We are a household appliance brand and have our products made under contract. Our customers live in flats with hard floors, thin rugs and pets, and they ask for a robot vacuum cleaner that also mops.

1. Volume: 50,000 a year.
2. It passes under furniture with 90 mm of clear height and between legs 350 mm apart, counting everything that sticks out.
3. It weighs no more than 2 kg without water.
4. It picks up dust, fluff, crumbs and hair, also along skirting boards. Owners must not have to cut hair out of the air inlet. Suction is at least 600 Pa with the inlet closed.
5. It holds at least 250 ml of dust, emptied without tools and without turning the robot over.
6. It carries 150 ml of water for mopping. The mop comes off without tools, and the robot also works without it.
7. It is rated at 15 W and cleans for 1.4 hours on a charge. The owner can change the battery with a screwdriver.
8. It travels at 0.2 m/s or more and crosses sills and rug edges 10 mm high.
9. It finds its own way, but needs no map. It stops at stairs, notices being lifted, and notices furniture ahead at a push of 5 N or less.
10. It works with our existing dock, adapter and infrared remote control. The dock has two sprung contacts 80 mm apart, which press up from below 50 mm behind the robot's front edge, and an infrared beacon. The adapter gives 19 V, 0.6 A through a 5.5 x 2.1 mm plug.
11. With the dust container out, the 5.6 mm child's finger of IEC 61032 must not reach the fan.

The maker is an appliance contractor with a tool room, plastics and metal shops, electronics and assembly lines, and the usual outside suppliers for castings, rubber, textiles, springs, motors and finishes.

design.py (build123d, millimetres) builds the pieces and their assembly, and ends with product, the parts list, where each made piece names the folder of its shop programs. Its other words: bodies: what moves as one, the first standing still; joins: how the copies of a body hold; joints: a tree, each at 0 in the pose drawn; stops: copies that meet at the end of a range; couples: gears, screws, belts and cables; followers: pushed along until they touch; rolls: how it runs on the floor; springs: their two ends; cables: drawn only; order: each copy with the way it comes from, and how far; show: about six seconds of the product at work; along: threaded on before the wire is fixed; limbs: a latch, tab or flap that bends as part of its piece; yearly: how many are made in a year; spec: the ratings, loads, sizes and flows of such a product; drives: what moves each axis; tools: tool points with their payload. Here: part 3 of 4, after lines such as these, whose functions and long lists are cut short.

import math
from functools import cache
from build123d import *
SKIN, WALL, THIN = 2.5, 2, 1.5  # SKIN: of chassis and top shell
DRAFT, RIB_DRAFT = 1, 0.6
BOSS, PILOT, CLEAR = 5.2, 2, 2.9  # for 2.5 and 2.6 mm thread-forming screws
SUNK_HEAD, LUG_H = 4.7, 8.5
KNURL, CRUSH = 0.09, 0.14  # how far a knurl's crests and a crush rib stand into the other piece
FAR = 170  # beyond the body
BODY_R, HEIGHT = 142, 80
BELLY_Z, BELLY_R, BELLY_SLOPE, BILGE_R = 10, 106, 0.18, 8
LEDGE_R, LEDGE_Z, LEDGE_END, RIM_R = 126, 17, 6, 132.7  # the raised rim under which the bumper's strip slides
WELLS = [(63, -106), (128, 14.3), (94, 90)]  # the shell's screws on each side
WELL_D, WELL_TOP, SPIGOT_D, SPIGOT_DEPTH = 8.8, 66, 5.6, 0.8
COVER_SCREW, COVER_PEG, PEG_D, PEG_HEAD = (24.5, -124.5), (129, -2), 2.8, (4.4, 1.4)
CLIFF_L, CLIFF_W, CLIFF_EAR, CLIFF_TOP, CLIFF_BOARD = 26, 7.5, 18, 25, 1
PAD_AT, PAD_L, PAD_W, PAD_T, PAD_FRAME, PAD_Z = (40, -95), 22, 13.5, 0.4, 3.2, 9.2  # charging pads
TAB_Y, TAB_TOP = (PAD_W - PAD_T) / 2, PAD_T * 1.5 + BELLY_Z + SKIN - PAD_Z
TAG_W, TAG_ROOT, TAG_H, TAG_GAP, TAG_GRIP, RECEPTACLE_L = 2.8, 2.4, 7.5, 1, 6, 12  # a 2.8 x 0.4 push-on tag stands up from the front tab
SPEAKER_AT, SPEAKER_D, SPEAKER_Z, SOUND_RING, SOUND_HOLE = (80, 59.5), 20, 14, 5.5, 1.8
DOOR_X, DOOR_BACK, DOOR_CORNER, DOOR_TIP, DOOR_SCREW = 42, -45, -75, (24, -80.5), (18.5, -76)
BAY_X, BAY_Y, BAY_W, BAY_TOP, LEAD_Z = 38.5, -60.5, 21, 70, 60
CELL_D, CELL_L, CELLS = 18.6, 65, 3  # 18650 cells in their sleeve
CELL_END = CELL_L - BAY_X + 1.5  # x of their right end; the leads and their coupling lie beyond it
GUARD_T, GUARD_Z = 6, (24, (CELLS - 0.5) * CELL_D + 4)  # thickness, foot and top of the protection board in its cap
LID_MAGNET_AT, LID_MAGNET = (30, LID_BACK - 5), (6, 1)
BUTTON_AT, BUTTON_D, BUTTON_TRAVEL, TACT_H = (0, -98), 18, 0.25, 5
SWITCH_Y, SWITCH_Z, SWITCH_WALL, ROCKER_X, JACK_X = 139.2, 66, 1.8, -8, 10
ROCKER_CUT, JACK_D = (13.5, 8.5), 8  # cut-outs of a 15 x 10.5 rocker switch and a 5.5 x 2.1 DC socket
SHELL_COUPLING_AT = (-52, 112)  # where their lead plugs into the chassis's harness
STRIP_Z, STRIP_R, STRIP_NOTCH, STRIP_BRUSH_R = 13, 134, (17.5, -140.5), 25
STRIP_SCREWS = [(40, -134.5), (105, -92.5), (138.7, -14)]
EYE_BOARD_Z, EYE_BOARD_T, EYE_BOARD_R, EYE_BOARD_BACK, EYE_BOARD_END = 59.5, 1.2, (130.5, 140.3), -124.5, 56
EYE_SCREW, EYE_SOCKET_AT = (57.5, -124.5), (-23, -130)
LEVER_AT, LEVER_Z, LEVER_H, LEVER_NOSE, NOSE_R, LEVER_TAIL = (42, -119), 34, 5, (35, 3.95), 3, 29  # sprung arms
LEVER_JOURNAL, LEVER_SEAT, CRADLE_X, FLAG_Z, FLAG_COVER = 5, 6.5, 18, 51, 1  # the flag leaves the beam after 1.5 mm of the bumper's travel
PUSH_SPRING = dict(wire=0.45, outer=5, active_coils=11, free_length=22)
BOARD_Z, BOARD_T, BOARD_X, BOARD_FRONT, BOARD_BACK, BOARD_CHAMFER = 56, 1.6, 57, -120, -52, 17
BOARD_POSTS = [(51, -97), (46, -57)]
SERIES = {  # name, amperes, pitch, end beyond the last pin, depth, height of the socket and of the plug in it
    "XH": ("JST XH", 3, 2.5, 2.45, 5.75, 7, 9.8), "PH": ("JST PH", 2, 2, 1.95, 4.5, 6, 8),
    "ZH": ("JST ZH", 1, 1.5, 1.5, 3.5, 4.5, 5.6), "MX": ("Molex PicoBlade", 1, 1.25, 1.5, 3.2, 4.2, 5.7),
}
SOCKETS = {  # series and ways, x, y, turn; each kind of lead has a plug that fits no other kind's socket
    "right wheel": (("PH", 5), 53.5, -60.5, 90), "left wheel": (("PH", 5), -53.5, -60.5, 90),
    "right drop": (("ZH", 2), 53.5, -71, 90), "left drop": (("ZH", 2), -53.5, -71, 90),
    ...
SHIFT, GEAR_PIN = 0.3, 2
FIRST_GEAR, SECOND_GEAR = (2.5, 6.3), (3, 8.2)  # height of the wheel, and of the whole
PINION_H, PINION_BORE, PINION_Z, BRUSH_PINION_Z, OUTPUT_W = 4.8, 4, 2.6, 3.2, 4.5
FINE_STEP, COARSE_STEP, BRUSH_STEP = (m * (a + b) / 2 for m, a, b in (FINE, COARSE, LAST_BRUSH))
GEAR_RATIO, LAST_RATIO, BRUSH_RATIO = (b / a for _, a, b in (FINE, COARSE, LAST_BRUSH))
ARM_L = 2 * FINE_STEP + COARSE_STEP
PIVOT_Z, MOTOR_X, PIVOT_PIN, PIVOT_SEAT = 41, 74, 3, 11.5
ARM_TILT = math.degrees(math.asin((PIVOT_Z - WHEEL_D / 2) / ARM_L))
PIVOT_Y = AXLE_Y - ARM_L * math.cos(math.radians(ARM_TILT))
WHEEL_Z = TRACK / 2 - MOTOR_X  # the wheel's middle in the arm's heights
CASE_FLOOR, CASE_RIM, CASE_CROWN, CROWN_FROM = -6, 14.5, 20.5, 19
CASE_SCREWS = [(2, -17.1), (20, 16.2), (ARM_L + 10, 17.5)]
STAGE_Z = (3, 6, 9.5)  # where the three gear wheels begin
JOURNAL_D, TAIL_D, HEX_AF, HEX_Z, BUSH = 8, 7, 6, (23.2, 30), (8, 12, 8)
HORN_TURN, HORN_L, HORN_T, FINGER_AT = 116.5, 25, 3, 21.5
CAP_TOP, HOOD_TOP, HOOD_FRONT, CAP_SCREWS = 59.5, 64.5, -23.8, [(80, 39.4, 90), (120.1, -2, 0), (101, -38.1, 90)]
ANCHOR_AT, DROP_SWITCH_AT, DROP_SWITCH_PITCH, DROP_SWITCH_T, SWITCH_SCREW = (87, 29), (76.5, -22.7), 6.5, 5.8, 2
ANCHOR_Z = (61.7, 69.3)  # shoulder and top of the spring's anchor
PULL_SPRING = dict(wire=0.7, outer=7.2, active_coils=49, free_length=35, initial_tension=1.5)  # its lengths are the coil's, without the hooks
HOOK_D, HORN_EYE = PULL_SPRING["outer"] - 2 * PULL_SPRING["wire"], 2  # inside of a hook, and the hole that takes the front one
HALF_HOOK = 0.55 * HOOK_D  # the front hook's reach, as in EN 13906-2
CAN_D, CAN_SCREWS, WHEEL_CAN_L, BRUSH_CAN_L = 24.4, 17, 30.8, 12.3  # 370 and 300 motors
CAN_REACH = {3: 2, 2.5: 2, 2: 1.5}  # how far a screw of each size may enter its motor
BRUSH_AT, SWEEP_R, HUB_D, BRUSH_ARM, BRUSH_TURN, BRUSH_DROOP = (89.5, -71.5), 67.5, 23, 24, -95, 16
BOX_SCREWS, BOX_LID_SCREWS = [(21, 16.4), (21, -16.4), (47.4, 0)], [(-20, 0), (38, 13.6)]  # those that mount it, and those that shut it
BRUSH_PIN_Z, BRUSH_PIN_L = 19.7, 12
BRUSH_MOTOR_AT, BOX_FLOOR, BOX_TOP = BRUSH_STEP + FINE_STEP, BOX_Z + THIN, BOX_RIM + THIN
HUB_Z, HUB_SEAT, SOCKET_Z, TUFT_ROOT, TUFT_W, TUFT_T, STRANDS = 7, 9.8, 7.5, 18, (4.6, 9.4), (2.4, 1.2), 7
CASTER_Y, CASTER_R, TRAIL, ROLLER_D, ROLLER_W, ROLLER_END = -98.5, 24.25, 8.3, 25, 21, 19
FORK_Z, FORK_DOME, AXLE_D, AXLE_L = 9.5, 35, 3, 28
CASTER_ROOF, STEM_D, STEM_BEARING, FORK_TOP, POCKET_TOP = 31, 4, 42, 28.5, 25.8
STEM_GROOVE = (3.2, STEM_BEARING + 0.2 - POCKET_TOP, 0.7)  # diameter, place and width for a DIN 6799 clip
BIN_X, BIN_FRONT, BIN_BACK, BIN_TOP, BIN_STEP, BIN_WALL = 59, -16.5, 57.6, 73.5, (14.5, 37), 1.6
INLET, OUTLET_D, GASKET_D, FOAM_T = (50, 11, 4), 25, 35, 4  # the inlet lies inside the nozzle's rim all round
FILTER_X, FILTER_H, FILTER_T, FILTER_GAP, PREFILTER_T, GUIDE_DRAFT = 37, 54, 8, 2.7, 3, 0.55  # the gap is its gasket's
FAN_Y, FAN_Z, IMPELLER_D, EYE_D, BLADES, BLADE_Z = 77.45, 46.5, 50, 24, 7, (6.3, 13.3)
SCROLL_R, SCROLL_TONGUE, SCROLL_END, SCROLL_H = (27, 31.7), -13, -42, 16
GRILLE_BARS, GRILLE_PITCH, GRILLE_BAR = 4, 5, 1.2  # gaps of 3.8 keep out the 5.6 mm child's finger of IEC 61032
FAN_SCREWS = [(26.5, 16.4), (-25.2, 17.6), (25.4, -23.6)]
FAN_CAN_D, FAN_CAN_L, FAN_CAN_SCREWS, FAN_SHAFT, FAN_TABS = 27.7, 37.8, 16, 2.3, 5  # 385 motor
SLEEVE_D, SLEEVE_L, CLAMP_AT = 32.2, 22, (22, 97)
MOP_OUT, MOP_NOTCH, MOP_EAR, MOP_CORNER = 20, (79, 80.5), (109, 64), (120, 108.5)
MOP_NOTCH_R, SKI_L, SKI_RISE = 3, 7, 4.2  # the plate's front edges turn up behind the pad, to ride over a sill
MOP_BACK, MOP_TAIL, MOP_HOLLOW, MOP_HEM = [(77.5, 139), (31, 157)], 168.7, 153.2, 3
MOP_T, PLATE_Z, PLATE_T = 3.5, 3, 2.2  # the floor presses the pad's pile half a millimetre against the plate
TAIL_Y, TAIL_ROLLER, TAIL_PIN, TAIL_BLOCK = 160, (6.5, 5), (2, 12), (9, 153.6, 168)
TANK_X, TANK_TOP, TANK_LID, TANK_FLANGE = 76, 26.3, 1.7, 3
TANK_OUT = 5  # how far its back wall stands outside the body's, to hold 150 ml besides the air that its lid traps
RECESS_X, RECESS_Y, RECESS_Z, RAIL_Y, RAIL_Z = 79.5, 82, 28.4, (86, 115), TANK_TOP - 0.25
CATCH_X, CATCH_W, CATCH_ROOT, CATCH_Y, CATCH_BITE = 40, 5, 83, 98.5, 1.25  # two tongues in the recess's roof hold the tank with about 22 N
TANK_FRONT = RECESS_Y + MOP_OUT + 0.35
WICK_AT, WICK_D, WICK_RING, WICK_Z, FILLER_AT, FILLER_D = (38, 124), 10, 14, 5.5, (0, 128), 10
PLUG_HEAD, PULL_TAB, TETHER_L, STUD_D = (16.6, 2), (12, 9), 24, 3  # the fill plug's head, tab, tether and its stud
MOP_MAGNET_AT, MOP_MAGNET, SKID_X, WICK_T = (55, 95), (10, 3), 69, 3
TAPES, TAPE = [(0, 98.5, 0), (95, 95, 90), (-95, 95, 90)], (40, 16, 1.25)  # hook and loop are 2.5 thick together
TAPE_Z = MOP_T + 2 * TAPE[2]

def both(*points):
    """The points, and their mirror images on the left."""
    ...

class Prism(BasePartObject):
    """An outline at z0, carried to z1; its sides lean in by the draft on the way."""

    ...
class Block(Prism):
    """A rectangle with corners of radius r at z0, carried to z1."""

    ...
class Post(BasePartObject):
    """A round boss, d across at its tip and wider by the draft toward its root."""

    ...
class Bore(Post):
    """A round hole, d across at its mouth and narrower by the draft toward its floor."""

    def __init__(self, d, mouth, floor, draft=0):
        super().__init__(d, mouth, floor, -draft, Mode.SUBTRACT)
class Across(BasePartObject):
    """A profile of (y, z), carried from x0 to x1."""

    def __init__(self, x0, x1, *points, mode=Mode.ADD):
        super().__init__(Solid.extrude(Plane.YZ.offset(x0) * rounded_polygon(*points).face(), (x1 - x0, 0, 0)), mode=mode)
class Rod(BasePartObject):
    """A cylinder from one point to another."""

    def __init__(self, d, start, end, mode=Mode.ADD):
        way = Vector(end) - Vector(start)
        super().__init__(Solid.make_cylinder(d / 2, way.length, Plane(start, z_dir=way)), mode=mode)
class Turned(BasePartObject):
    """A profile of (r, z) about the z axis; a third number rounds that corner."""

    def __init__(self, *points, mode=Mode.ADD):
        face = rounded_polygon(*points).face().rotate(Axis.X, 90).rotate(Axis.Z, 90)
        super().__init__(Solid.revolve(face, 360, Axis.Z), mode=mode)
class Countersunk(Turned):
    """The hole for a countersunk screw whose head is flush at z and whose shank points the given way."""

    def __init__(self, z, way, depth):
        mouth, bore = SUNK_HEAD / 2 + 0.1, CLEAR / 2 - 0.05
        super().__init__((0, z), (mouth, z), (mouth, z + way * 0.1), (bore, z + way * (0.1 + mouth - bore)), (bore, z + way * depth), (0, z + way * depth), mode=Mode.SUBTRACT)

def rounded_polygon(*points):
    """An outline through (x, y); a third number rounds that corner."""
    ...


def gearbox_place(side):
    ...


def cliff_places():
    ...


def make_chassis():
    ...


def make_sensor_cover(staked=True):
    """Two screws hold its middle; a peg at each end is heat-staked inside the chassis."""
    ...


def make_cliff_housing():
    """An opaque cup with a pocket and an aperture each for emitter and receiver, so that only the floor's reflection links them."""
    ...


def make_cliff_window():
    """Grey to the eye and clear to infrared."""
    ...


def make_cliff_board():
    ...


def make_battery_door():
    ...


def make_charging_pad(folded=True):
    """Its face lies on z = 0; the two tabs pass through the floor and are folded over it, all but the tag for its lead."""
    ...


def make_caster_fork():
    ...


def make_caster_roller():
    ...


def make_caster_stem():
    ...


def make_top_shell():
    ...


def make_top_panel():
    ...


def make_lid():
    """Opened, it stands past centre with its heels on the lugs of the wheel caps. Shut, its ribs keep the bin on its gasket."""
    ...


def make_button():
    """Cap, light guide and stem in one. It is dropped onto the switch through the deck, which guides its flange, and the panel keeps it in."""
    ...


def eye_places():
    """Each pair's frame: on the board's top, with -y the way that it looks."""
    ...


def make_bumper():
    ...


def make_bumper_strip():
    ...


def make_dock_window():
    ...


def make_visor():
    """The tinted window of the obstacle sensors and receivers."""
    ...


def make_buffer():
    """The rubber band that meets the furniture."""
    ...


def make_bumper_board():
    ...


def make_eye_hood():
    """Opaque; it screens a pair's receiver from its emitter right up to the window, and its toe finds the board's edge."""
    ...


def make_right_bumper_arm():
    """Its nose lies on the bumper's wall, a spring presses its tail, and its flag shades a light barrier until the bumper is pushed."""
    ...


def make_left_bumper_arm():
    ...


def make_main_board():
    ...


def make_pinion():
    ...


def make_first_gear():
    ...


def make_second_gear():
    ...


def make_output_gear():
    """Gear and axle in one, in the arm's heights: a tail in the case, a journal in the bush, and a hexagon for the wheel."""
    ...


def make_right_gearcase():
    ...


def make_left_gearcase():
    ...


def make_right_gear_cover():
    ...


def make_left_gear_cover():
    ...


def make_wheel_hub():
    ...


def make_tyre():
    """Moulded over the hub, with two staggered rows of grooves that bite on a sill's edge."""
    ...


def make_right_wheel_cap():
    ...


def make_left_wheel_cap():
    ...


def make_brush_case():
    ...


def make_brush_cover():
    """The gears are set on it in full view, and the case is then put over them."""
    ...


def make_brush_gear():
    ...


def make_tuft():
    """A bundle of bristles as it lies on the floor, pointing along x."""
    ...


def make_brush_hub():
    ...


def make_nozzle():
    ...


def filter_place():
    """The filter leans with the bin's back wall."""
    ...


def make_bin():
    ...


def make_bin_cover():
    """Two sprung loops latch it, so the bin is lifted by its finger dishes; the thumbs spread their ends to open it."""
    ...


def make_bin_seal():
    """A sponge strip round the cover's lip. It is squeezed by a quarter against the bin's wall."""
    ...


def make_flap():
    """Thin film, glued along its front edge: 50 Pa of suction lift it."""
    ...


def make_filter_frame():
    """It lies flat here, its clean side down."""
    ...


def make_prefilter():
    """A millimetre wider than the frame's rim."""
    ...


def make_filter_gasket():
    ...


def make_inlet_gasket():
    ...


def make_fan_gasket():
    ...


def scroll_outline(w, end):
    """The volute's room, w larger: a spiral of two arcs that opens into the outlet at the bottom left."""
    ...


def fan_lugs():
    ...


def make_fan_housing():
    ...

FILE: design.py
def make_fan_cover():
    r, top = EYE_D / 2, SCROLL_H + THIN
    with BuildPart() as cover:
        Prism(scroll_outline(THIN, SCROLL_END), SCROLL_H, top)
        Prism(fan_lugs(), SCROLL_H, top)
        with BuildPart():
            Prism(scroll_outline(-0.15, SCROLL_END + 1), SCROLL_H, SCROLL_H - 0.8)
            Prism(scroll_outline(-1.15, SCROLL_END), SCROLL_H, SCROLL_H - 0.8, mode=Mode.SUBTRACT)
        Post(EYE_D + 2.4, SCROLL_H - 0.7, SCROLL_H, 0)
        Turned((0, SCROLL_H - 1), (r, SCROLL_H - 1), (r, top - 0.8), (r + 0.8, top), (0, top), mode=Mode.SUBTRACT)
        with BuildPart():  # keeps a finger from the impeller while the bin is out
            with GridLocations(GRILLE_PITCH, 1, GRILLE_BARS, 1):
                Block(-GRILLE_BAR / 2, GRILLE_BAR / 2, -r - 1, r + 1, SCROLL_H - 0.7, top)
            Post(EYE_D + 2, SCROLL_H - 0.7, top, 0, Mode.INTERSECT)
        with Locations(*FAN_SCREWS):
            Countersunk(top, -1, THIN)
    return cover.part


def blade_outline():
    with BuildSketch() as blade:
        with BuildLine():
            ThreePointArc((EYE_D / 2 - 1, 0), Vector(18, 0).rotate(Axis.Z, 32), Vector(IMPELLER_D / 2 - 1.8, 0).rotate(Axis.Z, 52))
            offset(amount=0.6)
        make_face()
    return blade.sketch


def make_impeller():
    """Back disc and backward-curved blades; it turns clockwise seen from the inlet."""
    (low, high), r = BLADE_Z, IMPELLER_D / 2
    with BuildPart() as impeller:
        Turned((0, WALL + 0.8), (3, WALL + 0.8), (3.05, low - THIN), (r, low - THIN), (r, low), (3.4, low), (2.4, high - 1.5), (0, high - 1.5))
        with PolarLocations(0, BLADES):
            Prism(blade_outline(), low, high + 0.4, RIB_DRAFT)
        Bore(FAN_SHAFT - 0.03, 0, high)  # the knurl of the motor's shaft bites into it
    return impeller.part


def make_impeller_shroud():
    """Grooves find the blades' tips, which are welded into them."""
    with BuildPart() as shroud:
        Post(IMPELLER_D, BLADE_Z[1], BLADE_Z[1] + THIN, 0)
        Bore(EYE_D, BLADE_Z[1], BLADE_Z[1] + THIN)
        with PolarLocations(0, BLADES):
            Prism(blade_outline(), BLADE_Z[1], BLADE_Z[1] + 0.4, mode=Mode.SUBTRACT)
    return shroud.part


def make_motor_sleeve():
    with BuildPart() as sleeve:
        Post(SLEEVE_D, -SLEEVE_L / 2, SLEEVE_L / 2, 0)
        Bore(FAN_CAN_D - 0.2, -SLEEVE_L / 2, SLEEVE_L / 2)
    return sleeve.part


def clamp_form(w):
    """Under the clamp's inner face, raised by w."""
    with BuildPart() as form:
        Rod(SLEEVE_D - 0.6 + 2 * w, (0, -10, 0), (0, 10, 0))
        split(bisect_by=Plane.XY)
        Block(-CLAMP_AT[0] - 5, CLAMP_AT[0] + 5, -10, 10, -1, w)
    return form.part


def make_motor_clamp():
    with BuildPart() as clamp:
        add(clamp_form(WALL))
        Block(-CLAMP_AT[0] - 4, CLAMP_AT[0] + 4, -6, 6, 0, SLEEVE_D, RIB_DRAFT, 2, Mode.INTERSECT)
        add(clamp_form(0), mode=Mode.SUBTRACT)
        with Locations(*both((CLAMP_AT[0], 0))):
            Bore(CLEAR, 0, WALL)
    return clamp.part


def make_battery_pad():
    with BuildPart() as pad:
        Block(-25, 25, -7, 7, 0, FOAM_T, r=2)
    return pad.part


# ---------------------------------------------------------------- mop

def mop_outline(w, tail=False):
    """The pad's outline, w further in; with the tail, that of the plate."""
    (nx, ny), (ex, ey), (cx, cy), (middle, (tx, ty)) = MOP_NOTCH, MOP_EAR, MOP_CORNER, MOP_BACK
    back = 0.8 if tail else -w
    bulge = (TANK_OUT + 1) * tail  # the plate reaches under the tank's back wall
    corner, root = (cx - w + 0.9 * (back + w), cy + 0.2 * back), (tx + 3 * tail, ty + back + bulge - 0.9 * tail)
    with BuildSketch() as outline:
        with BuildLine() as edge:
            Polyline((0, ny + w), (nx + w, ny + w), (nx + w, ey + w), (ex - 0.8 * w, ey + w), corner)
            ThreePointArc(corner, (middle[0] + 0.5 * back, middle[1] + 0.9 * back + bulge), root)
            mirror(edge.line, Plane.YZ)
            ThreePointArc(root, (0, MOP_TAIL if tail else MOP_HOLLOW - w), (-root[0], root[1]))
        make_face()
        for spot, r in (((nx, ny), MOP_NOTCH_R + 2 * w), ((nx, ey), 4.5), ((ex, ey), 4.5), (corner, 16), (root, 15)):
            for x, y in both(spot):
                fillet(outline.vertices().sort_by_distance((x, y, 0))[0], r - w)
    return outline.sketch


def tank_outline(w):
    with BuildSketch() as outline:
        with Locations((0, MOP_OUT)):
            Circle(BODY_R + TANK_OUT - max(w, -0.5))
        with Locations((0, TANK_FRONT + max(w, 0))):
            Rectangle(2 * (TANK_X - w), FAR, align=(Align.CENTER, Align.MIN), mode=Mode.INTERSECT)
        fillet(outline.vertices(), 4 - max(w, 0))
    return outline.sketch


def tape_places(z):
    return [Location((x, y, z), (0, 0, turn)) for x, y, turn in TAPES]


def under_plate(up):
    """All that lies under the plate, raised by so much."""
    z, slope = PLATE_Z + up, math.degrees(math.atan2(SKI_L, SKI_RISE))
    with BuildPart() as room:
        Block(-FAR, FAR, -FAR, 2 * FAR, z, -FAR)
        for x, edge in ((FAR - SKI_L, MOP_EAR[1]), (MOP_NOTCH[0] - SKI_L, MOP_NOTCH[1])):
            Block(-x, x, 0, edge + 0.8, z + SKI_RISE, z, -slope)
    return room.part


def tray_hollows(w):
    """Pockets in the tray's underside for the wicks, the hook tapes and the roller, w larger."""
    (d, wide), x, y = TAIL_ROLLER, TAPE[0] / 2 + 0.5, TAPE[1] / 2 + 0.5
    with BuildPart() as hollows:
        with Locations(*both(WICK_AT)):
            Post(WICK_RING + 2 * w, WICK_Z + w, PLATE_Z if w else 0, 0)
        with Locations(*tape_places(0)):
            Block(-x - w, x + w, -y - w, y + w, TAPE_Z + w, PLATE_Z if w else 0, r=2.5 + w)
        with Locations((0, TAIL_Y)):
            Block(-wide / 2 - 0.3 - w, wide / 2 + 0.3 + w, -d / 2 - 0.6 - w, d / 2 + 0.6 + w, d + 0.6 + w, PLATE_Z if w else 0, -DRAFT)
    return hollows.part


def pin_slot():
    (d, long), z = TAIL_PIN, TAIL_ROLLER[0] / 2
    with BuildPart() as slot:
        Rod(d, (-long / 2 - 0.2, TAIL_Y, z), (long / 2 + 0.2, TAIL_Y, z))
        Block(-long / 2 - 0.2, long / 2 + 0.2, TAIL_Y - d / 2 + 0.17, TAIL_Y + d / 2 - 0.17, z, 0, -3)
    return slot.part


def make_mop_tray():
    """The plate that carries the pad, with the tank's walls on it."""
    floor, (x, y0, y1) = PLATE_Z + PLATE_T, TAIL_BLOCK
    with BuildPart() as plate:
        Prism(mop_outline(0.8, True), PLATE_Z, BELLY_Z)
        add(under_plate(PLATE_T), mode=Mode.INTERSECT)
        add(under_plate(0), mode=Mode.SUBTRACT)
    with BuildPart() as tray:
        Prism(tank_outline(0), TANK_TOP, floor, -RIB_DRAFT)
        Prism(tank_outline(1.3), TANK_TOP, floor, RIB_DRAFT, Mode.SUBTRACT)
        add(plate.part)
        Block(-x, x, y0, y1, PLATE_Z - THIN, floor + 0.3, r=1)
        add(tray_hollows(THIN))
        Block(-TAIL_ROLLER[1], TAIL_ROLLER[1], TAIL_Y + 4.5, TAIL_Y + 6.2, TAIL_ROLLER[0] + 0.6 + THIN, floor, -RIB_DRAFT)  # joins the roller's pocket to the tank's back wall
        add([tray_hollows(0), pin_slot()], mode=Mode.SUBTRACT)
        with Locations(*both(WICK_AT)):  # drip holes
            Bore(THIN, WICK_Z, WICK_Z + THIN)
    return tray.part


def lid_hollows(w):
    """The wells in the tank's lid for the plug, the finger that lifts its tab, the magnets and the chassis's teeth, w larger."""
    top, (head, high), (long, wide) = TANK_TOP + TANK_LID, PLUG_HEAD, PULL_TAB
    seat, tooth = top - high - 0.2 - w, CATCH_Y + MOP_OUT
    with BuildPart() as wells:
        with Locations(FILLER_AT):
            Post(head + 2 + 2 * w, seat, top, DRAFT)
            Block(-TETHER_L - 4.5 - w, head / 2 + 4, -wide / 2 - 0.6 - w, wide / 2 + 0.6 + w, seat, top, -DRAFT, 3 + w)
            Block(head / 2 + 3 - w, head / 2 + long + 12 + w, -9 - w, 9 + w, seat - 5, top, -DRAFT, 5 + w)
        with Locations(*both((MOP_MAGNET_AT[0], MOP_MAGNET_AT[1] + MOP_OUT))):
            Post(MOP_MAGNET[0] + 0.15 + 2 * w, top - MOP_MAGNET[1] - 0.05 - w, top, 0)
        with Locations(*both((CATCH_X, tooth))):
            Block(-CATCH_W / 2 - w / 2, CATCH_W / 2 + w / 2, 0.1 - w / 2, 2.2 + w / 2, top - CATCH_BITE - 0.15 - w, top, -45)
    return wells.part


def make_tank_lid():
    """Its edges stand out sideways, and run on the chassis's ledges."""
    top = TANK_TOP + TANK_LID
    with BuildPart() as lid:
        Prism(tank_outline(1.45), TANK_TOP, TANK_TOP - THIN)
        Prism(tank_outline(2.65), TANK_TOP, TANK_TOP - THIN, mode=Mode.SUBTRACT)
        Prism(tank_outline(-TANK_FLANGE), TANK_TOP, top)
        Across(-FAR, FAR, (TANK_FRONT, top - 0.7), (TANK_FRONT + 1.4, top), (TANK_FRONT, top), mode=Mode.SUBTRACT)  # leads it under roof and teeth
        add(lid_hollows(1.3))
        add(lid_hollows(0), mode=Mode.SUBTRACT)
        with Locations(FILLER_AT):
            Bore(FILLER_D, top, TANK_TOP - 5)
            with Locations((-TETHER_L, 0)):
                Bore(STUD_D, top, TANK_TOP - 5)
    return lid.part


def make_fill_plug():
    """A bead holds it under the lid, and a pinhole lets air follow the water. It is peeled out by its tab, and stays on its tether."""
    r, stud, (head, high), (long, wide) = FILLER_D / 2 + 0.3, STUD_D / 2 + 0.15, PLUG_HEAD, PULL_TAB
    with BuildPart() as plug:
        Turned((0.5, high), (head / 2, high), (head / 2, 0), (r, 0), (r, -1.4), (r + 0.5, -1.9), (r - 0.7, -4), (r - 2, -4), (r - 2, 0), (0.5, 0))
        Block(2, head / 2 + long, -wide / 2, wide / 2, 0, high, r=3)
        Block(-TETHER_L, -r, -1.5, 1.5, 0, 1)
        with Locations((-TETHER_L, 0)):
            Turned((0, high), (3.5, high, 0.6), (3.5, 0), (stud, 0), (stud, -1.4), (stud + 0.5, -1.7), (stud - 0.6, -4), (0, -4))
    return plug.part


def make_wick():
    with BuildPart() as wick:
        Post(WICK_D, 0, WICK_T, 0)
    return wick.part


def make_wick_ring():
    with BuildPart() as ring:
        Post(WICK_RING - 0.1, 0, WICK_Z - PLATE_Z, 0)
        chamfer(ring.edges().group_by(Axis.Z)[-1], 0.3)
        Bore(WICK_D - 0.6, 0, WICK_Z - PLATE_Z)
    return ring.part


def make_mop_pad():
    with BuildPart() as pad:
        extrude(mop_outline(MOP_HEM), MOP_T, dir=(0, 0, 1))
    return pad.part


def make_mop_binding():
    """The tape that is folded round the pad's edge and sewn; drawn as a solid rim."""
    with BuildPart() as binding:
        extrude(mop_outline(0), MOP_T, dir=(0, 0, 1))
        extrude(mop_outline(MOP_HEM), MOP_T, dir=(0, 0, 1), mode=Mode.SUBTRACT)
    return binding.part


def make_mop_roller():
    d, wide = TAIL_ROLLER
    with BuildPart() as roller:
        Post(d, -wide / 2, wide / 2, 0)
        fillet(roller.edges().filter_by(GeomType.CIRCLE), 1)
        Bore(TAIL_PIN[0] + 0.2, -wide / 2, wide / 2)
    return roller.part


# ---------------------------------------------------------------- springs and bought parts

def tube(outer, inner, length):
    with BuildPart() as ring:
        Post(outer, 0, length, 0)
        Bore(inner, 0, length)
    return ring.part


def arm_place(side):
    along = (0, math.cos(math.radians(ARM_TILT)), -math.sin(math.radians(ARM_TILT)))
    return Location(Plane((side * MOTOR_X, PIVOT_Y, PIVOT_Z), x_dir=along, z_dir=(side, 0, 0)))


def pull_ends(side):
    """The ends of a suspension spring's coil: its hooks reach the horn's eye and the anchor's boss."""
    eye = (arm_place(side) * Rot(0, 0, side * HORN_TURN) * Pos(HORN_L, 0, CASE_RIM - HORN_T / 2)).position
    return eye + Vector(0, HORN_EYE / 2 + HALF_HOOK, 0), Vector(side * ANCHOR_AT[0], ANCHOR_AT[1] + BOSS / 2 - HOOK_D, eye.Z)


def push_ends(side):
    z = LEVER_Z + LEVER_H / 2
    return Vector(side * (CRADLE_X + 0.05), CASTER_Y, z), Vector(side * (LEVER_AT[0] - LEVER_SEAT), CASTER_Y, z)


PULL_L, PUSH_L = (round((ends(1)[1] - ends(1)[0]).length, 2) for ends in (pull_ends, push_ends))


def make_suspension_spring():
    """It keeps the tyre gripping when the mop or a sill carries the body; on a level floor the robot's weight holds the arm on its upper stop."""
    return tube(PULL_SPRING["outer"], PULL_SPRING["outer"] - 2 * PULL_SPRING["wire"], PULL_L)


def make_bumper_spring():
    return tube(PUSH_SPRING["outer"], PUSH_SPRING["outer"] - 2 * PUSH_SPRING["wire"], PUSH_L)

def cross_recess(d, top):
    with BuildPart() as recess:
        with PolarLocations(0, 2, angular_range=180):
            Block(-0.5 * d, 0.5 * d, -0.12 * d, 0.12 * d, top, top - 0.4 * d)
    return recess.part


def pan_screw(d, length, head, high, point=0):
    """The head bears on z = 0. A thread-forming screw has a point."""
    tip = [(0.1 * d, -length), (d / 2, point - length)] if point else [(0.38 * d, -length), (d / 2, 0.12 * d - length)]
    with BuildPart() as screw:
        Turned((0, -length), *tip, (d / 2, 0), (head / 2, 0), (head / 2, high, 0.45 * high), (0, high))
        add(cross_recess(d, high), mode=Mode.SUBTRACT)
    return screw.part


def make_sunk_screw():
    """2.5 x 8; the head's top lies on z = 0."""
    with BuildPart() as screw:
        Turned((0, -8), (0.3, -8), (1.25, -6), (1.25, 1.05 - SUNK_HEAD / 2), (SUNK_HEAD / 2, -0.2), (SUNK_HEAD / 2, 0), (0, 0))
        add(cross_recess(2.5, 0), mode=Mode.SUBTRACT)
    return screw.part


def make_washer_screw():
    with BuildPart() as screw:
        add(pan_screw(2.6, 8, 4.9, 2.2, 2.1))
        Post(7, 0, 0.6, 0)
    return screw.part


def dowel(d, length):
    with BuildPart() as pin:
        Post(d, 0, length, 0)
        chamfer(pin.edges().filter_by(GeomType.CIRCLE), 0.2)
    return pin.part


def motor_can(d, length, boss, boss_h, shaft, screws, thread, cap=2.5, tabs=2.5):
    """A brushed motor: its face on z = 0, the can below, screws along x."""
    with BuildPart() as motor:
        Turned((0, -length - 1.2), (3, -length - 1.2), (3, -length), (d / 2 - 0.5, -length), (d / 2 - 0.5, cap - length), (d / 2, cap - length), (d / 2, 0, 0.9), (boss / 2, 0), (boss / 2, boss_h), (0, boss_h))
        Bore(shaft + 0.04, boss_h, -length - 2)
        with Locations((screws / 2, 0), (-screws / 2, 0)):
            Bore(thread, 0, -CAN_REACH[thread] - 0.5)
        with Locations((0, d / 3), (0, -d / 3)):  # terminals
            Block(-1.2, 1.2, -0.2, 0.2, -length, -length - tabs)
    return motor.part


def motor_shaft(d, front, back, knurl=2.8):
    """Ordered with a straight knurl on its end."""
    with BuildPart() as shaft:
        Post(d, -back, front, 0)
        chamfer(shaft.edges().filter_by(GeomType.CIRCLE), 0.2)
        with PolarLocations(d / 2, 8):
            Prism(rounded_polygon((-0.1, -0.2), (KNURL, 0), (-0.1, 0.2)), front - 0.8 - knurl, front - 0.8)
    return shaft.part


def make_wheel_motor():
    """With the encoder's board on its terminals, and the Hall sensor."""
    with BuildPart() as motor:
        add(motor_can(CAN_D, WHEEL_CAN_L, 6, 1.7, 2, CAN_SCREWS, 3))
        Post(CAN_D - 2, -WHEEL_CAN_L - 1.5, -WHEEL_CAN_L - 2.5, 0)
        Bore(4, -WHEEL_CAN_L - 1.5, -WHEEL_CAN_L - 2.5)
        Block(-2, 2, 6.8, 8.3, -WHEEL_CAN_L - 2.5, -WHEEL_CAN_L - 5.5)
    return motor.part


def make_wheel_motor_shaft():
    """With the encoder's magnet disc."""
    with BuildPart() as shaft:
        add(motor_shaft(2, PINION_Z + PINION_BORE, WHEEL_CAN_L + 6))
        Post(12, -WHEEL_CAN_L - 3.2, -WHEEL_CAN_L - 5.5, 0)
    return shaft.part


def make_drop_switch():
    """Subminiature microswitch: a broad side on z = 0, the lever at +y."""
    with BuildPart() as case:
        Block(-6.4, 6.4, -1.5, 5, 0, DROP_SWITCH_T, r=0.4)
        with Locations((-DROP_SWITCH_PITCH / 2, 0), (DROP_SWITCH_PITCH / 2, 0)):
            Bore(SWITCH_SCREW + 0.1, 0, DROP_SWITCH_T)
        with Locations((-5.4, 5.3)):
            Bore(1.3, 1.2, 4.6)
        with GridLocations(5.08, 1, 3, 1):
            Block(-0.25, 0.25, -5, -1.5, 2.3, 3.5)
    return case.part


def make_drop_switch_lever():
    with BuildPart() as lever:
        with Locations(Location((-5.4, 5.3, 0), (0, 0, 12.5))):
            Post(1.2, 1.3, 4.5, 0)
            Block(0, 10.8, -0.15, 0.15, 1.3, 4.5)
    return lever.part


def make_tact_switch():
    with BuildPart() as body:
        Block(-3, 3, -3, 3, 0, 3.5)
        with GridLocations(7.4, 4.5, 2, 2):
            Block(-0.8, 0.8, -0.35, 0.35, 0, 0.3)
        Bore(3.7, 3.5, 2.4)
    return body.part


def make_tact_plunger():
    with BuildPart() as plunger:
        Post(3.5, 2.7, TACT_H, 0)
    return plunger.part


def make_rocker_housing():
    """Its rim seats on z = 0; wedges snap in behind the wall."""
    x, y = (v / 2 - 0.1 for v in ROCKER_CUT)
    with BuildSketch(Plane.XZ) as wedges:
        add(rounded_polygon((x, -SWITCH_WALL), (x + 0.6, -SWITCH_WALL - 0.15), (x, -7)))
        mirror(about=Plane.YZ)
    with BuildPart() as housing:
        Block(-7.5, 7.5, -5.25, 5.25, 0, 1.5, r=1)
        Block(-x, x, -y, y, 0, -10.5)
        extrude(wedges.sketch, 1.9, both=True)
        Block(-5.6, 5.6, -3.4, 3.4, -4, 1.5, mode=Mode.SUBTRACT)
        Rod(1.3, (0, -3.85, 0.75), (0, 3.85, 0.75), Mode.SUBTRACT)
        with Locations((0, 0), (5, 0)):
            Block(-0.4, 0.4, -1.4, 1.4, -10.5, -16.5)
    return housing.part


def make_rocker():
    with BuildSketch(Plane.XZ) as side:
        Circle(5.45)
        add(rounded_polygon((0, 1.05), (5.5, 3.3), (5.5, -1), (-5.5, -3), (-5.5, 1.05)), mode=Mode.INTERSECT)
    with BuildPart() as rocker:
        extrude(side.sketch, 3.25, both=True)
        Rod(1.2, (0, -3.8, 0), (0, 3.8, 0))
    return rocker.part


def make_jack():
    with BuildPart() as jack:
        Turned((0, -13), (3.25, -13), (3.25, -8), (JACK_D / 2, -8), (JACK_D / 2, 0), (5, 0), (5, 2), (2.85, 2), (2.85, -7), (1, -7), (1, 1), (0, 1))
    return jack.part


def make_jack_nut():
    with BuildSketch() as outline:
        RegularPolygon(5.5, 6, major_radius=False)
        Circle(JACK_D / 2, mode=Mode.SUBTRACT)
    with BuildPart() as nut:
        extrude(outline.sketch, 2)
    return nut.part


def make_speaker():
    """Its rim lies on z = 0, the magnet above."""
    with BuildPart() as speaker:
        Turned((0, 1.2), (3.6, 1.4), (8.4, 0.5), (8.4, 0), (SPEAKER_D / 2, 0), (SPEAKER_D / 2, 1), (8.1, 1), (7.5, 2.5), (5, 2.5), (5, 4, 0.5), (0, 4))
        Block(-2, 2, 5.3, 7, 2.5, 3.1)  # terminals
    return speaker.part


def make_battery():
    """Three cells on edge in one sleeve, with the protection board at their end; it stands on z = 0."""
    with BuildPart() as pack:
        with Locations(*[(0, 0, (k + 0.5) * CELL_D) for k in range(CELLS)]):
            Rod(CELL_D, (CELL_END - CELL_L, 0, 0), (CELL_END, 0, 0))
        Block(CELL_END - CELL_L + 0.5, CELL_END - 0.5, -5, 5, CELL_D / 2, GUARD_Z[1])
        Block(CELL_END - 1, CELL_END + GUARD_T, -5, 5, *GUARD_Z)
    return pack.part


def make_light_barrier():
    """It hangs under z = 0, its slot along x."""
    with BuildPart() as barrier:
        Block(-3.1, 3.1, -6.75, 6.75, 0, -10.5)
        Block(-4, 4, -2.5, 2.5, -3, -11, mode=Mode.SUBTRACT)
    return barrier.part


def half_length(series, ways):
    pitch, end = SERIES[series][2:4]
    return (ways - 1) * pitch / 2 + end


def socket(series, ways):
    depth, high, _ = SERIES[series][4:]
    x, y = half_length(series, ways), depth / 2
    with BuildPart() as shroud:
        Block(-x, x, -y, y, 0, high)
        Block(0.5 - x, x - 0.5, 0.5 - y, y - 0.5, 1.5, high, mode=Mode.SUBTRACT)
        Block(-0.5, 0.5, y - 1, y + 1, 2.5, high, mode=Mode.SUBTRACT)  # keyway
    return shroud.part


def plug(series, ways):
    depth, high, mated = SERIES[series][4:]
    x, y = half_length(series, ways), depth / 2
    with BuildPart() as housing:
        Block(0.5 - x, x - 0.5, 0.48 - y, y - 0.48, 1.5, high)
        Block(0.05 - x, x - 0.05, -y, y, high, mated)
        Block(-0.45, 0.45, y - 1, y, 3, high)
    return housing.part


def make_receptacle():
    """Pushed onto a tag; its mouth lies on z = 0, and the lead is crimped in at the top."""
    with BuildPart() as receptacle:
        Block(-1.9, 1.9, -0.6, 0.6, 0, TAG_GRIP + 0.5)
        Post(2, TAG_GRIP + 0.5, RECEPTACLE_L, 0)
        Block(-TAG_W / 2, TAG_W / 2, 0.02 - PAD_T / 2, PAD_T / 2 - 0.02, 0, TAG_GRIP, mode=Mode.SUBTRACT)
    return receptacle.part


def make_pleats():
    x, y, count = FILTER_X - THIN - 0.2, FILTER_H / 2 - THIN - 0.2, 14
    folds = [(-x + k * x / count, 1.2 + (k % 2) * (FILTER_T - 2.4)) for k in range(2 * count + 1)]
    with BuildSketch(Plane.XZ) as section:
        add(rounded_polygon(*folds, *[(u, v + 1) for u, v in folds[::-1]]))
    with BuildPart() as pleats:
        extrude(section.sketch, y, both=True)
    return pleats.part


def make_tape():
    with BuildPart() as tape:
        Block(-TAPE[0] / 2, TAPE[0] / 2, -TAPE[1] / 2, TAPE[1] / 2, 0, TAPE[2], r=2)
    return tape.part


def make_clip():
    with BuildPart() as clip:
        add(tube(7, STEM_GROOVE[0], 0.6))
        Prism(rounded_polygon((0, -1.35), (2, -1.35), (3.2, -2), (4, -2), (4, 2), (3.2, 2), (2, 1.35), (0, 1.35)), 0, 0.6, mode=Mode.SUBTRACT)
    return clip.part


# ---------------------------------------------------------------- places

SIDES = {"right": 1, "left": -1}
UP, DOWN, FORWARD, BACK = [0, 0, 1], [0, 0, -1], [0, -1, 0], [0, 1, 0]
FLIP = Rot(180, 0, 0)
FAN = Location((0, FAN_Y, FAN_Z), (90, 0, 0))
CASTER = Pos(0, CASTER_Y)
CASTER_AXLE = Location((0, CASTER_Y - TRAIL, ROLLER_D / 2), (0, 90, 0))
TAIL_AXLE = Location((0, TAIL_Y, TAIL_ROLLER[0] / 2), (0, 90, 0))
FILTER = filter_place()
ROCKER = Location((ROCKER_X, SWITCH_Y, SWITCH_Z), (-90, 0, 0))
JACK = Location((JACK_X, SWITCH_Y, SWITCH_Z), (-90, 0, 0))
BOARD_TOP = BOARD_Z + BOARD_T
COUPLING = Location(Plane((CELL_END + 5.5, BAY_Y - SERIES["XH"][6] / 2, BELLY_Z + THIN + half_length("XH", 5)), x_dir=UP, z_dir=BACK))  # of the battery's lead, just inside its door
SHELL_COUPLING = Location(Plane((*SHELL_COUPLING_AT, RECESS_Z + WALL + half_length("PH", 6)), x_dir=UP, z_dir=(1, 0, 0)))
EYE_SOCKET = Pos(*EYE_SOCKET_AT, EYE_BOARD_Z)
CLIFF_BOARDS = [place * Pos(0, 0, CLIFF_TOP + CLIFF_BOARD) * FLIP for place in cliff_places()]
RECEPTACLES = [Pos(x, y - TAB_Y, BELLY_Z + SKIN + PAD_T / 2 + TAG_H - TAG_GRIP) for x, y in both(PAD_AT)]
BARRIER_AT = (LEVER_AT[0], LEVER_AT[1] + LEVER_TAIL)
ARMS, BOXES = ([place(side) for side in SIDES.values()] for place in (arm_place, gearbox_place))
BRUSHES = [Location((side * BRUSH_AT[0], BRUSH_AT[1], 0), (0, 0, -90 + side * (BRUSH_TURN + 90))) for side in SIDES.values()]
BRUSH_PHASES = [brush.orientation.Z - box.orientation.Z for brush, box in zip(BRUSHES, BOXES)]  # how far each brush has turned its gears
BRUSH_MOTORS = [box * Pos(BRUSH_MOTOR_AT, 0, BOX_TOP) * FLIP for box in BOXES]
DROP_SWITCHES = [Location((DROP_SWITCH_AT[0], DROP_SWITCH_AT[1], CAP_TOP + DROP_SWITCH_T), (180, 0, 0)), Location((-DROP_SWITCH_AT[0], DROP_SWITCH_AT[1], CAP_TOP), (0, 0, 180))]


def from_above(points, z):
    return [Pos(x, y, z) for x, y in points]


def from_below(points, z):
    return [Pos(x, y, z) * FLIP for x, y in points]


def along(start, end):
    return Location(Plane(start, z_dir=end - start))


def sockets(*kind):
    """The places of one kind of socket; the bumper's lead has one on its own board too."""
    on_main = [Location((x, y, BOARD_TOP), (0, 0, turn)) for its, x, y, turn in SOCKETS.values() if its == kind]
    return on_main + [EYE_SOCKET] * (kind == SOCKETS["bumper"][0])


def connector_name(word, series, ways):
    return f"{word} {ways} way" if series == "PH" else f"{word} {series} {ways} way"


if __name__ == "__main__":
    screw, long_screw = (pan_screw(2.6, length, 4.9, 2.16, 2.1) for length in (8, 10))
    small_screw, long_small_screw = (pan_screw(2.2, length, 4.2, 1.83, 1.8) for length in (6.5, 8))
    sunk_screw, washer_screw = make_sunk_screw(), make_washer_screw()
    m2, m25, m3 = pan_screw(2, 3, 4, 1.6), pan_screw(2.5, 4, 5, 2.1), pan_screw(3, 4, 5.6, 2.4)
    pinion, first_gear, second_gear, output_gear, brush_gear = make_pinion(), make_first_gear(), make_second_gear(), make_output_gear(), make_brush_gear()
    hub, tyre, brush_case, brush_cover, brush_hub = make_wheel_hub(), make_tyre(), make_brush_case(), make_brush_cover(), make_brush_hub()
    assembly = Compound(children=[
        Location() * make_chassis(),  # Chassis-1
        Location() * make_sensor_cover(),  # Sensor cover-1
        *[place * sunk_screw for place in from_below(both(COVER_SCREW), LEDGE_Z - THIN)],  # Sensor cover screw
        *[place * make_cliff_housing() for place in cliff_places()],  # Cliff housing
        *[place * make_cliff_window() for place in cliff_places()],  # Cliff window
        *[place * make_cliff_board() for place in CLIFF_BOARDS],  # Cliff board
        *[place * Pos(CLIFF_EAR, 0, CLIFF_TOP + CLIFF_BOARD) * long_small_screw for place in cliff_places()],  # Cliff screw
        *[place * make_charging_pad() for place in from_above(both(PAD_AT), PAD_Z - PAD_T)],  # Charging pad
        *[place * make_receptacle() for place in RECEPTACLES],  # Pad receptacle
        Pos(*SPEAKER_AT, SPEAKER_Z) * make_speaker(),  # Speaker-1
        Pos(0, BAY_Y, BELLY_Z + THIN) * make_battery(),  # Battery-1
        Pos(0, BAY_Y, BAY_TOP - FOAM_T) * make_battery_pad(),  # Battery pad-1
        COUPLING * socket("XH", 5),  # Battery socket-1
        COUPLING * plug("XH", 5),  # Battery plug-1
        Location() * make_battery_door(),  # Battery door-1
        *[place * sunk_screw for place in from_below(both(DOOR_SCREW), BELLY_Z)],  # Door screw

        CASTER * make_caster_fork(),  # Caster fork-1
        CASTER * Pos(0, 0, POCKET_TOP) * make_caster_stem(),  # Caster stem-1
        CASTER * Pos(0, 0, CASTER_ROOF - 0.8) * tube(9, 4.3, 0.8),  # Caster washer-1
        CASTER * Pos(0, 0, POCKET_TOP + STEM_GROOVE[1] + 0.05) * make_clip(),  # Caster clip-1
        CASTER_AXLE * make_caster_roller(),  # Caster roller-1
        CASTER_AXLE * Pos(0, 0, -AXLE_L / 2) * dowel(AXLE_D, AXLE_L),  # Caster axle-1

        ARMS[0] * make_right_gearcase(),  # Right gearcase-1
        ARMS[1] * make_left_gearcase(),  # Left gearcase-1
        ARMS[0] * make_right_gear_cover(),  # Right gear cover-1
        ARMS[1] * make_left_gear_cover(),  # Left gear cover-1
        *[arm * Pos(x, side * y, CASE_RIM + THIN) * sunk_screw for arm, side in zip(ARMS, SIDES.values()) for x, y in CASE_SCREWS],  # Gearcase screw
        *[arm * Rot(0, 0, 90) * make_wheel_motor() for arm in ARMS],  # Wheel motor
        *[arm * make_wheel_motor_shaft() for arm in ARMS],  # Wheel motor shaft
        *[arm * Pos(0, s * CAN_SCREWS / 2, WALL) * m3 for arm in ARMS for s in (1, -1)],  # Wheel motor screw
        *[arm * Pos(0, 0, PINION_Z) * pinion for arm in ARMS],  # Pinion
        *[place * Location((0, 0, BRUSH_PINION_Z), (0, 0, -BRUSH_RATIO * GEAR_RATIO * phase)) * pinion for place, phase in zip(BRUSH_MOTORS, BRUSH_PHASES)],  # Pinion
        *[arm * Pos(FINE_STEP, 0, STAGE_Z[0]) * first_gear for arm in ARMS],  # First gear
        *[box * Location((BRUSH_STEP, 0, BOX_FLOOR + 0.2 + FIRST_GEAR[1]), (180, 0, BRUSH_RATIO * phase)) * first_gear for box, phase in zip(BOXES, BRUSH_PHASES)],  # First gear
        *[arm * Pos(2 * FINE_STEP, 0, STAGE_Z[1]) * second_gear for arm in ARMS],  # Second gear
        *[arm * Pos(ARM_L, 0) * output_gear for arm in ARMS],  # Output gear
        *[arm * Pos(FINE_STEP, 0, 1.2) * dowel(GEAR_PIN, 12) for arm in ARMS],  # First gear pin
        *[arm * Pos(2 * FINE_STEP, 0, -1) * dowel(GEAR_PIN, 20) for arm in ARMS],  # Second gear pin
        *[arm * Pos(0, 0, PIVOT_SEAT) * dowel(PIVOT_PIN, 8) for arm in ARMS],  # Pivot pin
        *[arm * Pos(ARM_L, 0, STAGE_Z[2] + OUTPUT_W + 0.3) * tube(BUSH[1], BUSH[0], BUSH[2]) for arm in ARMS],  # Axle bush
        *[arm * Pos(ARM_L, 0, WHEEL_Z) * hub for arm in ARMS],  # Wheel hub
        *[arm * Pos(ARM_L, 0, WHEEL_Z) * tyre for arm in ARMS],  # Tyre
        *[arm * Pos(ARM_L, 0, HEX_Z[1] + 1.6) * screw for arm in ARMS],  # Wheel screw
        Location() * make_right_wheel_cap(),  # Right wheel cap-1
        Location() * make_left_wheel_cap(),  # Left wheel cap-1
        *[Pos(side * x, y, PIVOT_Z + WALL) * screw for side in SIDES.values() for x, y, _ in CAP_SCREWS],  # Cap screw
        *[along(*pull_ends(side)) * make_suspension_spring() for side in SIDES.values()],  # Suspension spring
        *[place * washer_screw for place in from_above(both(ANCHOR_AT), ANCHOR_Z[1])],  # Anchor screw
        *[place * make_drop_switch() for place in DROP_SWITCHES],  # Drop switch
        *[place * make_drop_switch_lever() for place in DROP_SWITCHES],  # Drop switch lever
        *[Pos(side * DROP_SWITCH_AT[0] + s * DROP_SWITCH_PITCH / 2, DROP_SWITCH_AT[1], CAP_TOP + DROP_SWITCH_T) * pan_screw(SWITCH_SCREW, 10, 3.8, 1.66, 1.6) for side in SIDES.values() for s in (1, -1)],  # Switch screw

        *[box * brush_case for box in BOXES],  # Brush case
        *[box * brush_cover for box in BOXES],  # Brush cover
        *[box * Pos(x, y, BOX_TOP) * long_screw for box in BOXES for x, y in BOX_SCREWS],  # Brush case screw
        *[box * Pos(x, y, BOX_TOP) * small_screw for box in BOXES for x, y in BOX_LID_SCREWS],  # Brush cover screw
        *[box * Pos(BRUSH_STEP, 0, BRUSH_PIN_Z) * dowel(GEAR_PIN, BRUSH_PIN_L) for box in BOXES],  # Brush gear pin
        *[place * Rot(0, 0, 90) * motor_can(CAN_D, BRUSH_CAN_L, 6, 1.2, 2, CAN_SCREWS, 2) for place in BRUSH_MOTORS],  # Brush motor
        *[place * motor_shaft(2, BRUSH_PINION_Z + PINION_BORE, BRUSH_CAN_L) for place in BRUSH_MOTORS],  # Brush motor shaft
        *[place * Pos(0, s * CAN_SCREWS / 2, THIN) * m2 for place in BRUSH_MOTORS for s in (1, -1)],  # Brush motor screw
        *[place * brush_gear for place in BRUSHES],  # Brush gear
        *[place * brush_hub for place in BRUSHES],  # Brush hub
        *[place * Rot(0, 0, 120 * k) * make_tuft() for place in BRUSHES for k in range(3)],  # Tuft
        *[place * long_small_screw for place in from_below(both(BRUSH_AT), HUB_SEAT)],  # Brush screw

        Location() * make_nozzle(),  # Nozzle-1
        Location() * make_bin(),  # Bin-1
        Location() * make_bin_cover(),  # Bin cover-1
        Location() * make_bin_seal(),  # Bin seal-1
        Pos(0, 0, BIN_STEP[1] + BIN_WALL) * make_flap(),  # Flap-1
        Pos(0, 0, BIN_STEP[1] - FOAM_T) * make_inlet_gasket(),  # Inlet gasket-1
        FILTER * make_filter_frame(),  # Filter frame-1
        FILTER * make_pleats(),  # Filter pleats-1
        FILTER * Pos(0, 0, -FOAM_T) * make_filter_gasket(),  # Filter gasket-1
        FILTER * Pos(0, 0, FILTER_T) * make_prefilter(),  # Prefilter-1
        FAN * make_fan_housing(),  # Fan housing-1
        FAN * make_fan_cover(),  # Fan cover-1
        *[FAN * place * sunk_screw for place in from_above(FAN_SCREWS, SCROLL_H + THIN)],  # Fan cover screw
        FAN * Pos(0, 0, SCROLL_H + THIN) * make_fan_gasket(),  # Fan gasket-1
        FAN * make_impeller(),  # Impeller-1
        FAN * make_impeller_shroud(),  # Impeller shroud-1
        FAN * motor_can(FAN_CAN_D, FAN_CAN_L, 10, 2, FAN_SHAFT, FAN_CAN_SCREWS, 2.5, 5.5, FAN_TABS),  # Fan motor-1
        FAN * motor_shaft(FAN_SHAFT, 12, FAN_CAN_L, 4.2),  # Fan motor shaft-1
        *[FAN * place * m25 for place in from_above(both((FAN_CAN_SCREWS / 2, 0)), WALL)],  # Fan motor screw
        FAN * Pos(0, 0, FAN_Y - CLAMP_AT[1]) * make_motor_sleeve(),  # Motor sleeve-1
        Pos(0, CLAMP_AT[1], FAN_Z) * make_motor_clamp(),  # Motor clamp-1
        *[place * screw for place in from_above(both(CLAMP_AT), FAN_Z + WALL)],  # Clamp screw

        Pos(0, 0, BOARD_Z) * make_main_board(),  # Main board-1
        *[place * small_screw for place in from_above(both(*BOARD_POSTS), BOARD_TOP)],  # Board screw
        *[place * make_light_barrier() for place in from_above(both(BARRIER_AT), BOARD_Z)],  # Light barrier
        Pos(*BUTTON_AT, BOARD_TOP) * make_tact_switch(),  # Start switch-1
        Pos(*BUTTON_AT, BOARD_TOP) * make_tact_plunger(),  # Start switch plunger-1
        *[place * socket("PH", 2) for place in sockets("PH", 2)],  # Socket 2 way
        *[place * socket("PH", 3) for place in sockets("PH", 3)],  # Socket 3 way
        *[place * socket("PH", 5) for place in sockets("PH", 5)],  # Socket 5 way
        *[place * socket("PH", 6) for place in sockets("PH", 6)],  # Socket 6 way
        *[place * socket("XH", 2) for place in sockets("XH", 2)],  # Socket XH 2 way
        *[place * socket("XH", 5) for place in sockets("XH", 5)],  # Socket XH 5 way
        *[place * socket("ZH", 2) for place in sockets("ZH", 2)],  # Socket ZH 2 way
        *[place * socket("ZH", 3) for place in sockets("ZH", 3)],  # Socket ZH 3 way
        *[place * socket("ZH", 9) for place in sockets("ZH", 9)],  # Socket ZH 9 way
        *[place * socket("MX", 2) for place in sockets("MX", 2)],  # Socket MX 2 way
        *[place * plug("PH", 2) for place in sockets("PH", 2)],  # Plug 2 way
        *[place * plug("PH", 3) for place in sockets("PH", 3)],  # Plug 3 way
        *[place * plug("PH", 5) for place in sockets("PH", 5)],  # Plug 5 way
        *[place * plug("PH", 6) for place in sockets("PH", 6)],  # Plug 6 way
        *[place * plug("XH", 2) for place in sockets("XH", 2)],  # Plug XH 2 way
        *[place * plug("XH", 5) for place in sockets("XH", 5)],  # Plug XH 5 way
        *[place * plug("ZH", 2) for place in sockets("ZH", 2)],  # Plug ZH 2 way
        *[place * plug("ZH", 3) for place in sockets("ZH", 3)],  # Plug ZH 3 way
        *[place * plug("ZH", 9) for place in sockets("ZH", 9)],  # Plug ZH 9 way
        *[place * plug("MX", 2) for place in sockets("MX", 2)],  # Plug MX 2 way

        Location() * make_bumper(),  # Bumper-1
        Location() * make_bumper_strip(),  # Bumper strip-1
        *[place * sunk_screw for place in from_below(both(*STRIP_SCREWS), STRIP_Z)],  # Strip screw
        Location() * make_dock_window(),  # Dock window-1
        Location() * make_visor(),  # Visor-1
        Location() * make_buffer(),  # Buffer-1
        Pos(0, 0, EYE_BOARD_Z - EYE_BOARD_T) * make_bumper_board(),  # Bumper board-1
        *[place * make_eye_hood() for place in eye_places()],  # Eye hood
        *[place * small_screw for place in from_below(both(EYE_SCREW), EYE_BOARD_Z - EYE_BOARD_T)],  # Bumper board screw
        Pos(*LEVER_AT, LEVER_Z) * make_right_bumper_arm(),  # Right bumper arm-1
        Pos(-LEVER_AT[0], LEVER_AT[1], LEVER_Z) * make_left_bumper_arm(),  # Left bumper arm-1
        *[place * washer_screw for place in from_above(both(LEVER_AT), LEVER_Z + LEVER_H + 0.2)],  # Arm screw
        *[along(*push_ends(side)) * make_bumper_spring() for side in SIDES.values()],  # Bumper spring

        Location() * make_top_shell(),  # Top shell-1
        *[place * screw for place in from_below(both(*WELLS), WELL_TOP - 3)],  # Shell screw
        Location() * make_top_panel(),  # Top panel-1
        Location() * make_lid(),  # Lid-1
        *[place * dowel(*LID_MAGNET) for z in (-0.05 - LID_MAGNET[1], 0.05) for place in from_above(both(LID_MAGNET_AT), HEIGHT - WALL + z)],  # Lid magnet
        Pos(BUTTON_AT) * make_button(),  # Button-1
        ROCKER * make_rocker_housing(),  # Main switch-1
        ROCKER * Pos(0, 0, 0.75) * make_rocker(),  # Main switch rocker-1
        JACK * make_jack(),  # Jack-1
        JACK * Pos(0, 0, -SWITCH_WALL - 2.05) * make_jack_nut(),  # Jack nut-1
        SHELL_COUPLING * socket("PH", 6),  # Shell socket-1
        SHELL_COUPLING * plug("PH", 6),  # Shell plug-1

        Location() * make_mop_tray(),  # Mop tray-1
        Location() * make_tank_lid(),  # Tank lid-1
        Pos(*FILLER_AT, TANK_TOP + TANK_LID - PLUG_HEAD[1] - 0.2) * make_fill_plug(),  # Fill plug-1
        *[place * make_wick() for place in from_above(both(WICK_AT), WICK_Z - WICK_T)],  # Wick
        *[place * make_wick_ring() for place in from_above(both(WICK_AT), PLATE_Z)],  # Wick ring
        *[place * dowel(*MOP_MAGNET) for place in from_above(both(MOP_MAGNET_AT), RECESS_Z + 1.2)],  # Mop magnet
        *[Pos(0, MOP_OUT) * place * dowel(*MOP_MAGNET) for place in from_above(both(MOP_MAGNET_AT), TANK_TOP + TANK_LID - MOP_MAGNET[1] - 0.05)],  # Mop magnet
        *[place * make_tape() for place in tape_places(TAPE_Z - TAPE[2])],  # Hook tape
        *[place * make_tape() for place in tape_places(MOP_T)],  # Loop tape
        Location() * make_mop_pad(),  # Mop pad-1
        Location() * make_mop_binding(),  # Mop binding-1
        TAIL_AXLE * make_mop_roller(),  # Mop roller-1
        TAIL_AXLE * Pos(0, 0, -TAIL_PIN[1] / 2) * dowel(*TAIL_PIN),  # Mop roller pin-1
    ])


# ---------------------------------------------------------------- product

GREY, BLACK, GLOSS, NATURAL, TINTED = "#4b4c4c plastic", "#161718 plastic", "#101114 plastic", "#ece9df plastic", "#2c1218 plastic"
SUNK = {"bought": "countersunk thread-forming screw 2.5 x 8, cross recess", "material": "steel", "finish": "zinc steel", "grams": 0.3, "threads": [{"male": True, "d": 2.5, "pitch": -1.1, "from": [0, 0, -1.3], "to": [0, 0, -8]}]}
WASHERED = {"bought": "washer-head thread-forming screw 2.6 x 8, cross recess", "material": "steel", "finish": "zinc steel", "grams": 0.7, "threads": [{"male": True, "d": 2.6, "pitch": -1.17, "from": [0, 0, 0], "to": [0, 0, -8]}]}
WHEEL_MOTOR = "brushed DC motor 370, 12 V 1.3 W, 5600 rpm, 2.5 mN m, with knurled shaft and Hall encoder"
BRUSH_MOTOR = "brushed DC motor 300, 12 V 0.3 W, 5000 rpm, 0.6 mN m, with knurled shaft"
FAN_MOTOR = "brushed DC motor 385, 12 V 9.4 W, 18000 rpm, 5 mN m, with knurled shaft"
DROP_SWITCH = "lever microswitch 12.8 x 5.8, 30 V 0.1 A, solder tags"
START_SWITCH = "tactile switch 6 x 6 x 5, surface mount, 1.6 N"
MAIN_SWITCH = "snap-in rocker switch KCD11, 1-pole, 125 V 6 A"
HOOK_AND_LOOP = "hook and loop tape 16 mm"
KINDS = sorted({kind for kind, *_ in SOCKETS.values()})


def made(name, material, finish, **more):
    return {name: {"folder": name.lower().replace(" ", "_"), "material": material, "finish": finish, **more}}


def unit(name, material, finish, grams, **more):
    return {"bought": name, "material": material, "finish": finish, "grams": grams, **more}


def face_threads(pitch_circle, d, pitch):
    return [{"male": False, "d": d, "pitch": pitch, "from": [s * pitch_circle / 2, 0, 0], "to": [s * pitch_circle / 2, 0, -CAN_REACH[d] - 0.5]} for s in (1, -1)]


def copies(name, count, k=1):
    """The k-th set of so many copies."""
    return [f"{name}-{(k - 1) * count + n + 1}" for n in range(count)]


def put(names, way=None, travel=30, **more):
    return {"put": [names] if isinstance(names, str) else names, **({"from": way, "travel": travel} if way else {}), **more}


def hinge(name, on, at, axis, span=None, **more):
    return {"name": name, "type": "hinge", "on": on, "moves": name, "at": list(at), "axis": axis, **({"range": span} if span else {}), **more}


def slide(name, at, axis, span, **more):
    return {"name": name, "type": "slide", "on": "frame", "moves": name, "at": list(at), "axis": axis, "range": span, **more}


def connector(what, series, ways):
    name, amperes, pitch = SERIES[series][:3]
    return unit(f"{name} {what}, {ways} way, {amperes} A", "pa66", NATURAL, round((0.01 if "plug" in what else 0.015) * pitch**2 * (ways + 0.8), 2))


SOCKET_COPIES, PLUG_COPIES = ([copy for kind in KINDS for copy in copies(connector_name(word, *kind), len(sockets(*kind)))] for word in ("Socket", "Plug"))
BUMPER_PLUGS = copies("Plug ZH 9 way", 2)
MAIN_SOCKETS = [copy for copy in SOCKET_COPIES if copy != "Socket ZH 9 way-2"]


pieces = {
    **made("Chassis", "ABS", GREY), **made("Sensor cover", "ABS", GREY, set=True), **made("Battery door", "ABS", GREY), **made("Nozzle", "ABS", GREY),
    **made("Cliff housing", "ABS", BLACK), **made("Cliff window", "PC", "#555758 plastic"), **made("Eye hood", "ABS", BLACK),
    **made("Cliff board", "FR4", "green"), **made("Main board", "FR4", "black"), **made("Bumper board", "FR4", "black"),
    **made("Charging pad", "brass C260", "nickel", set=True), **made("Battery pad", "foam", "dark grey foam"),
    **made("Caster fork", "ABS", GLOSS), **made("Caster roller", "acetal (POM)", GLOSS), **made("Caster stem", "cold-heading steel C10C", "zinc steel"),
    **made("Right gearcase", "ABS", GLOSS), **made("Left gearcase", "ABS", GLOSS), **made("Right gear cover", "ABS", GLOSS), **made("Left gear cover", "ABS", GLOSS),
    **made("Pinion", "acetal (POM)", NATURAL), **made("First gear", "PA6", NATURAL), **made("Second gear", "acetal (POM)", NATURAL), **made("Output gear", "PA6", BLACK),

    **made("Wheel hub", "ABS", BLACK), **made("Tyre", "TPE", "black rubber"), **made("Right wheel cap", "ABS", BLACK), **made("Left wheel cap", "ABS", BLACK),
    **made("Suspension spring", "spring steel", "steel"), **made("Bumper spring", "spring steel", "steel"),
    **made("Brush case", "ABS", BLACK), **made("Brush cover", "ABS", BLACK), **made("Brush gear", "acetal (POM)", NATURAL), **made("Brush hub", "TPE", "#1c50b4 plastic"),
    **made("Bin", "PC", "clear"), **made("Bin cover", "PC", "clear"), **made("Flap", "PET", "clear", flexible=True),
    **made("Filter frame", "ABS", GREY), **made("Prefilter", "foam", "black foam"),
    **made("Inlet gasket", "foam", "dark grey foam"), **made("Filter gasket", "foam", "dark grey foam"), **made("Fan gasket", "foam", "dark grey foam"),
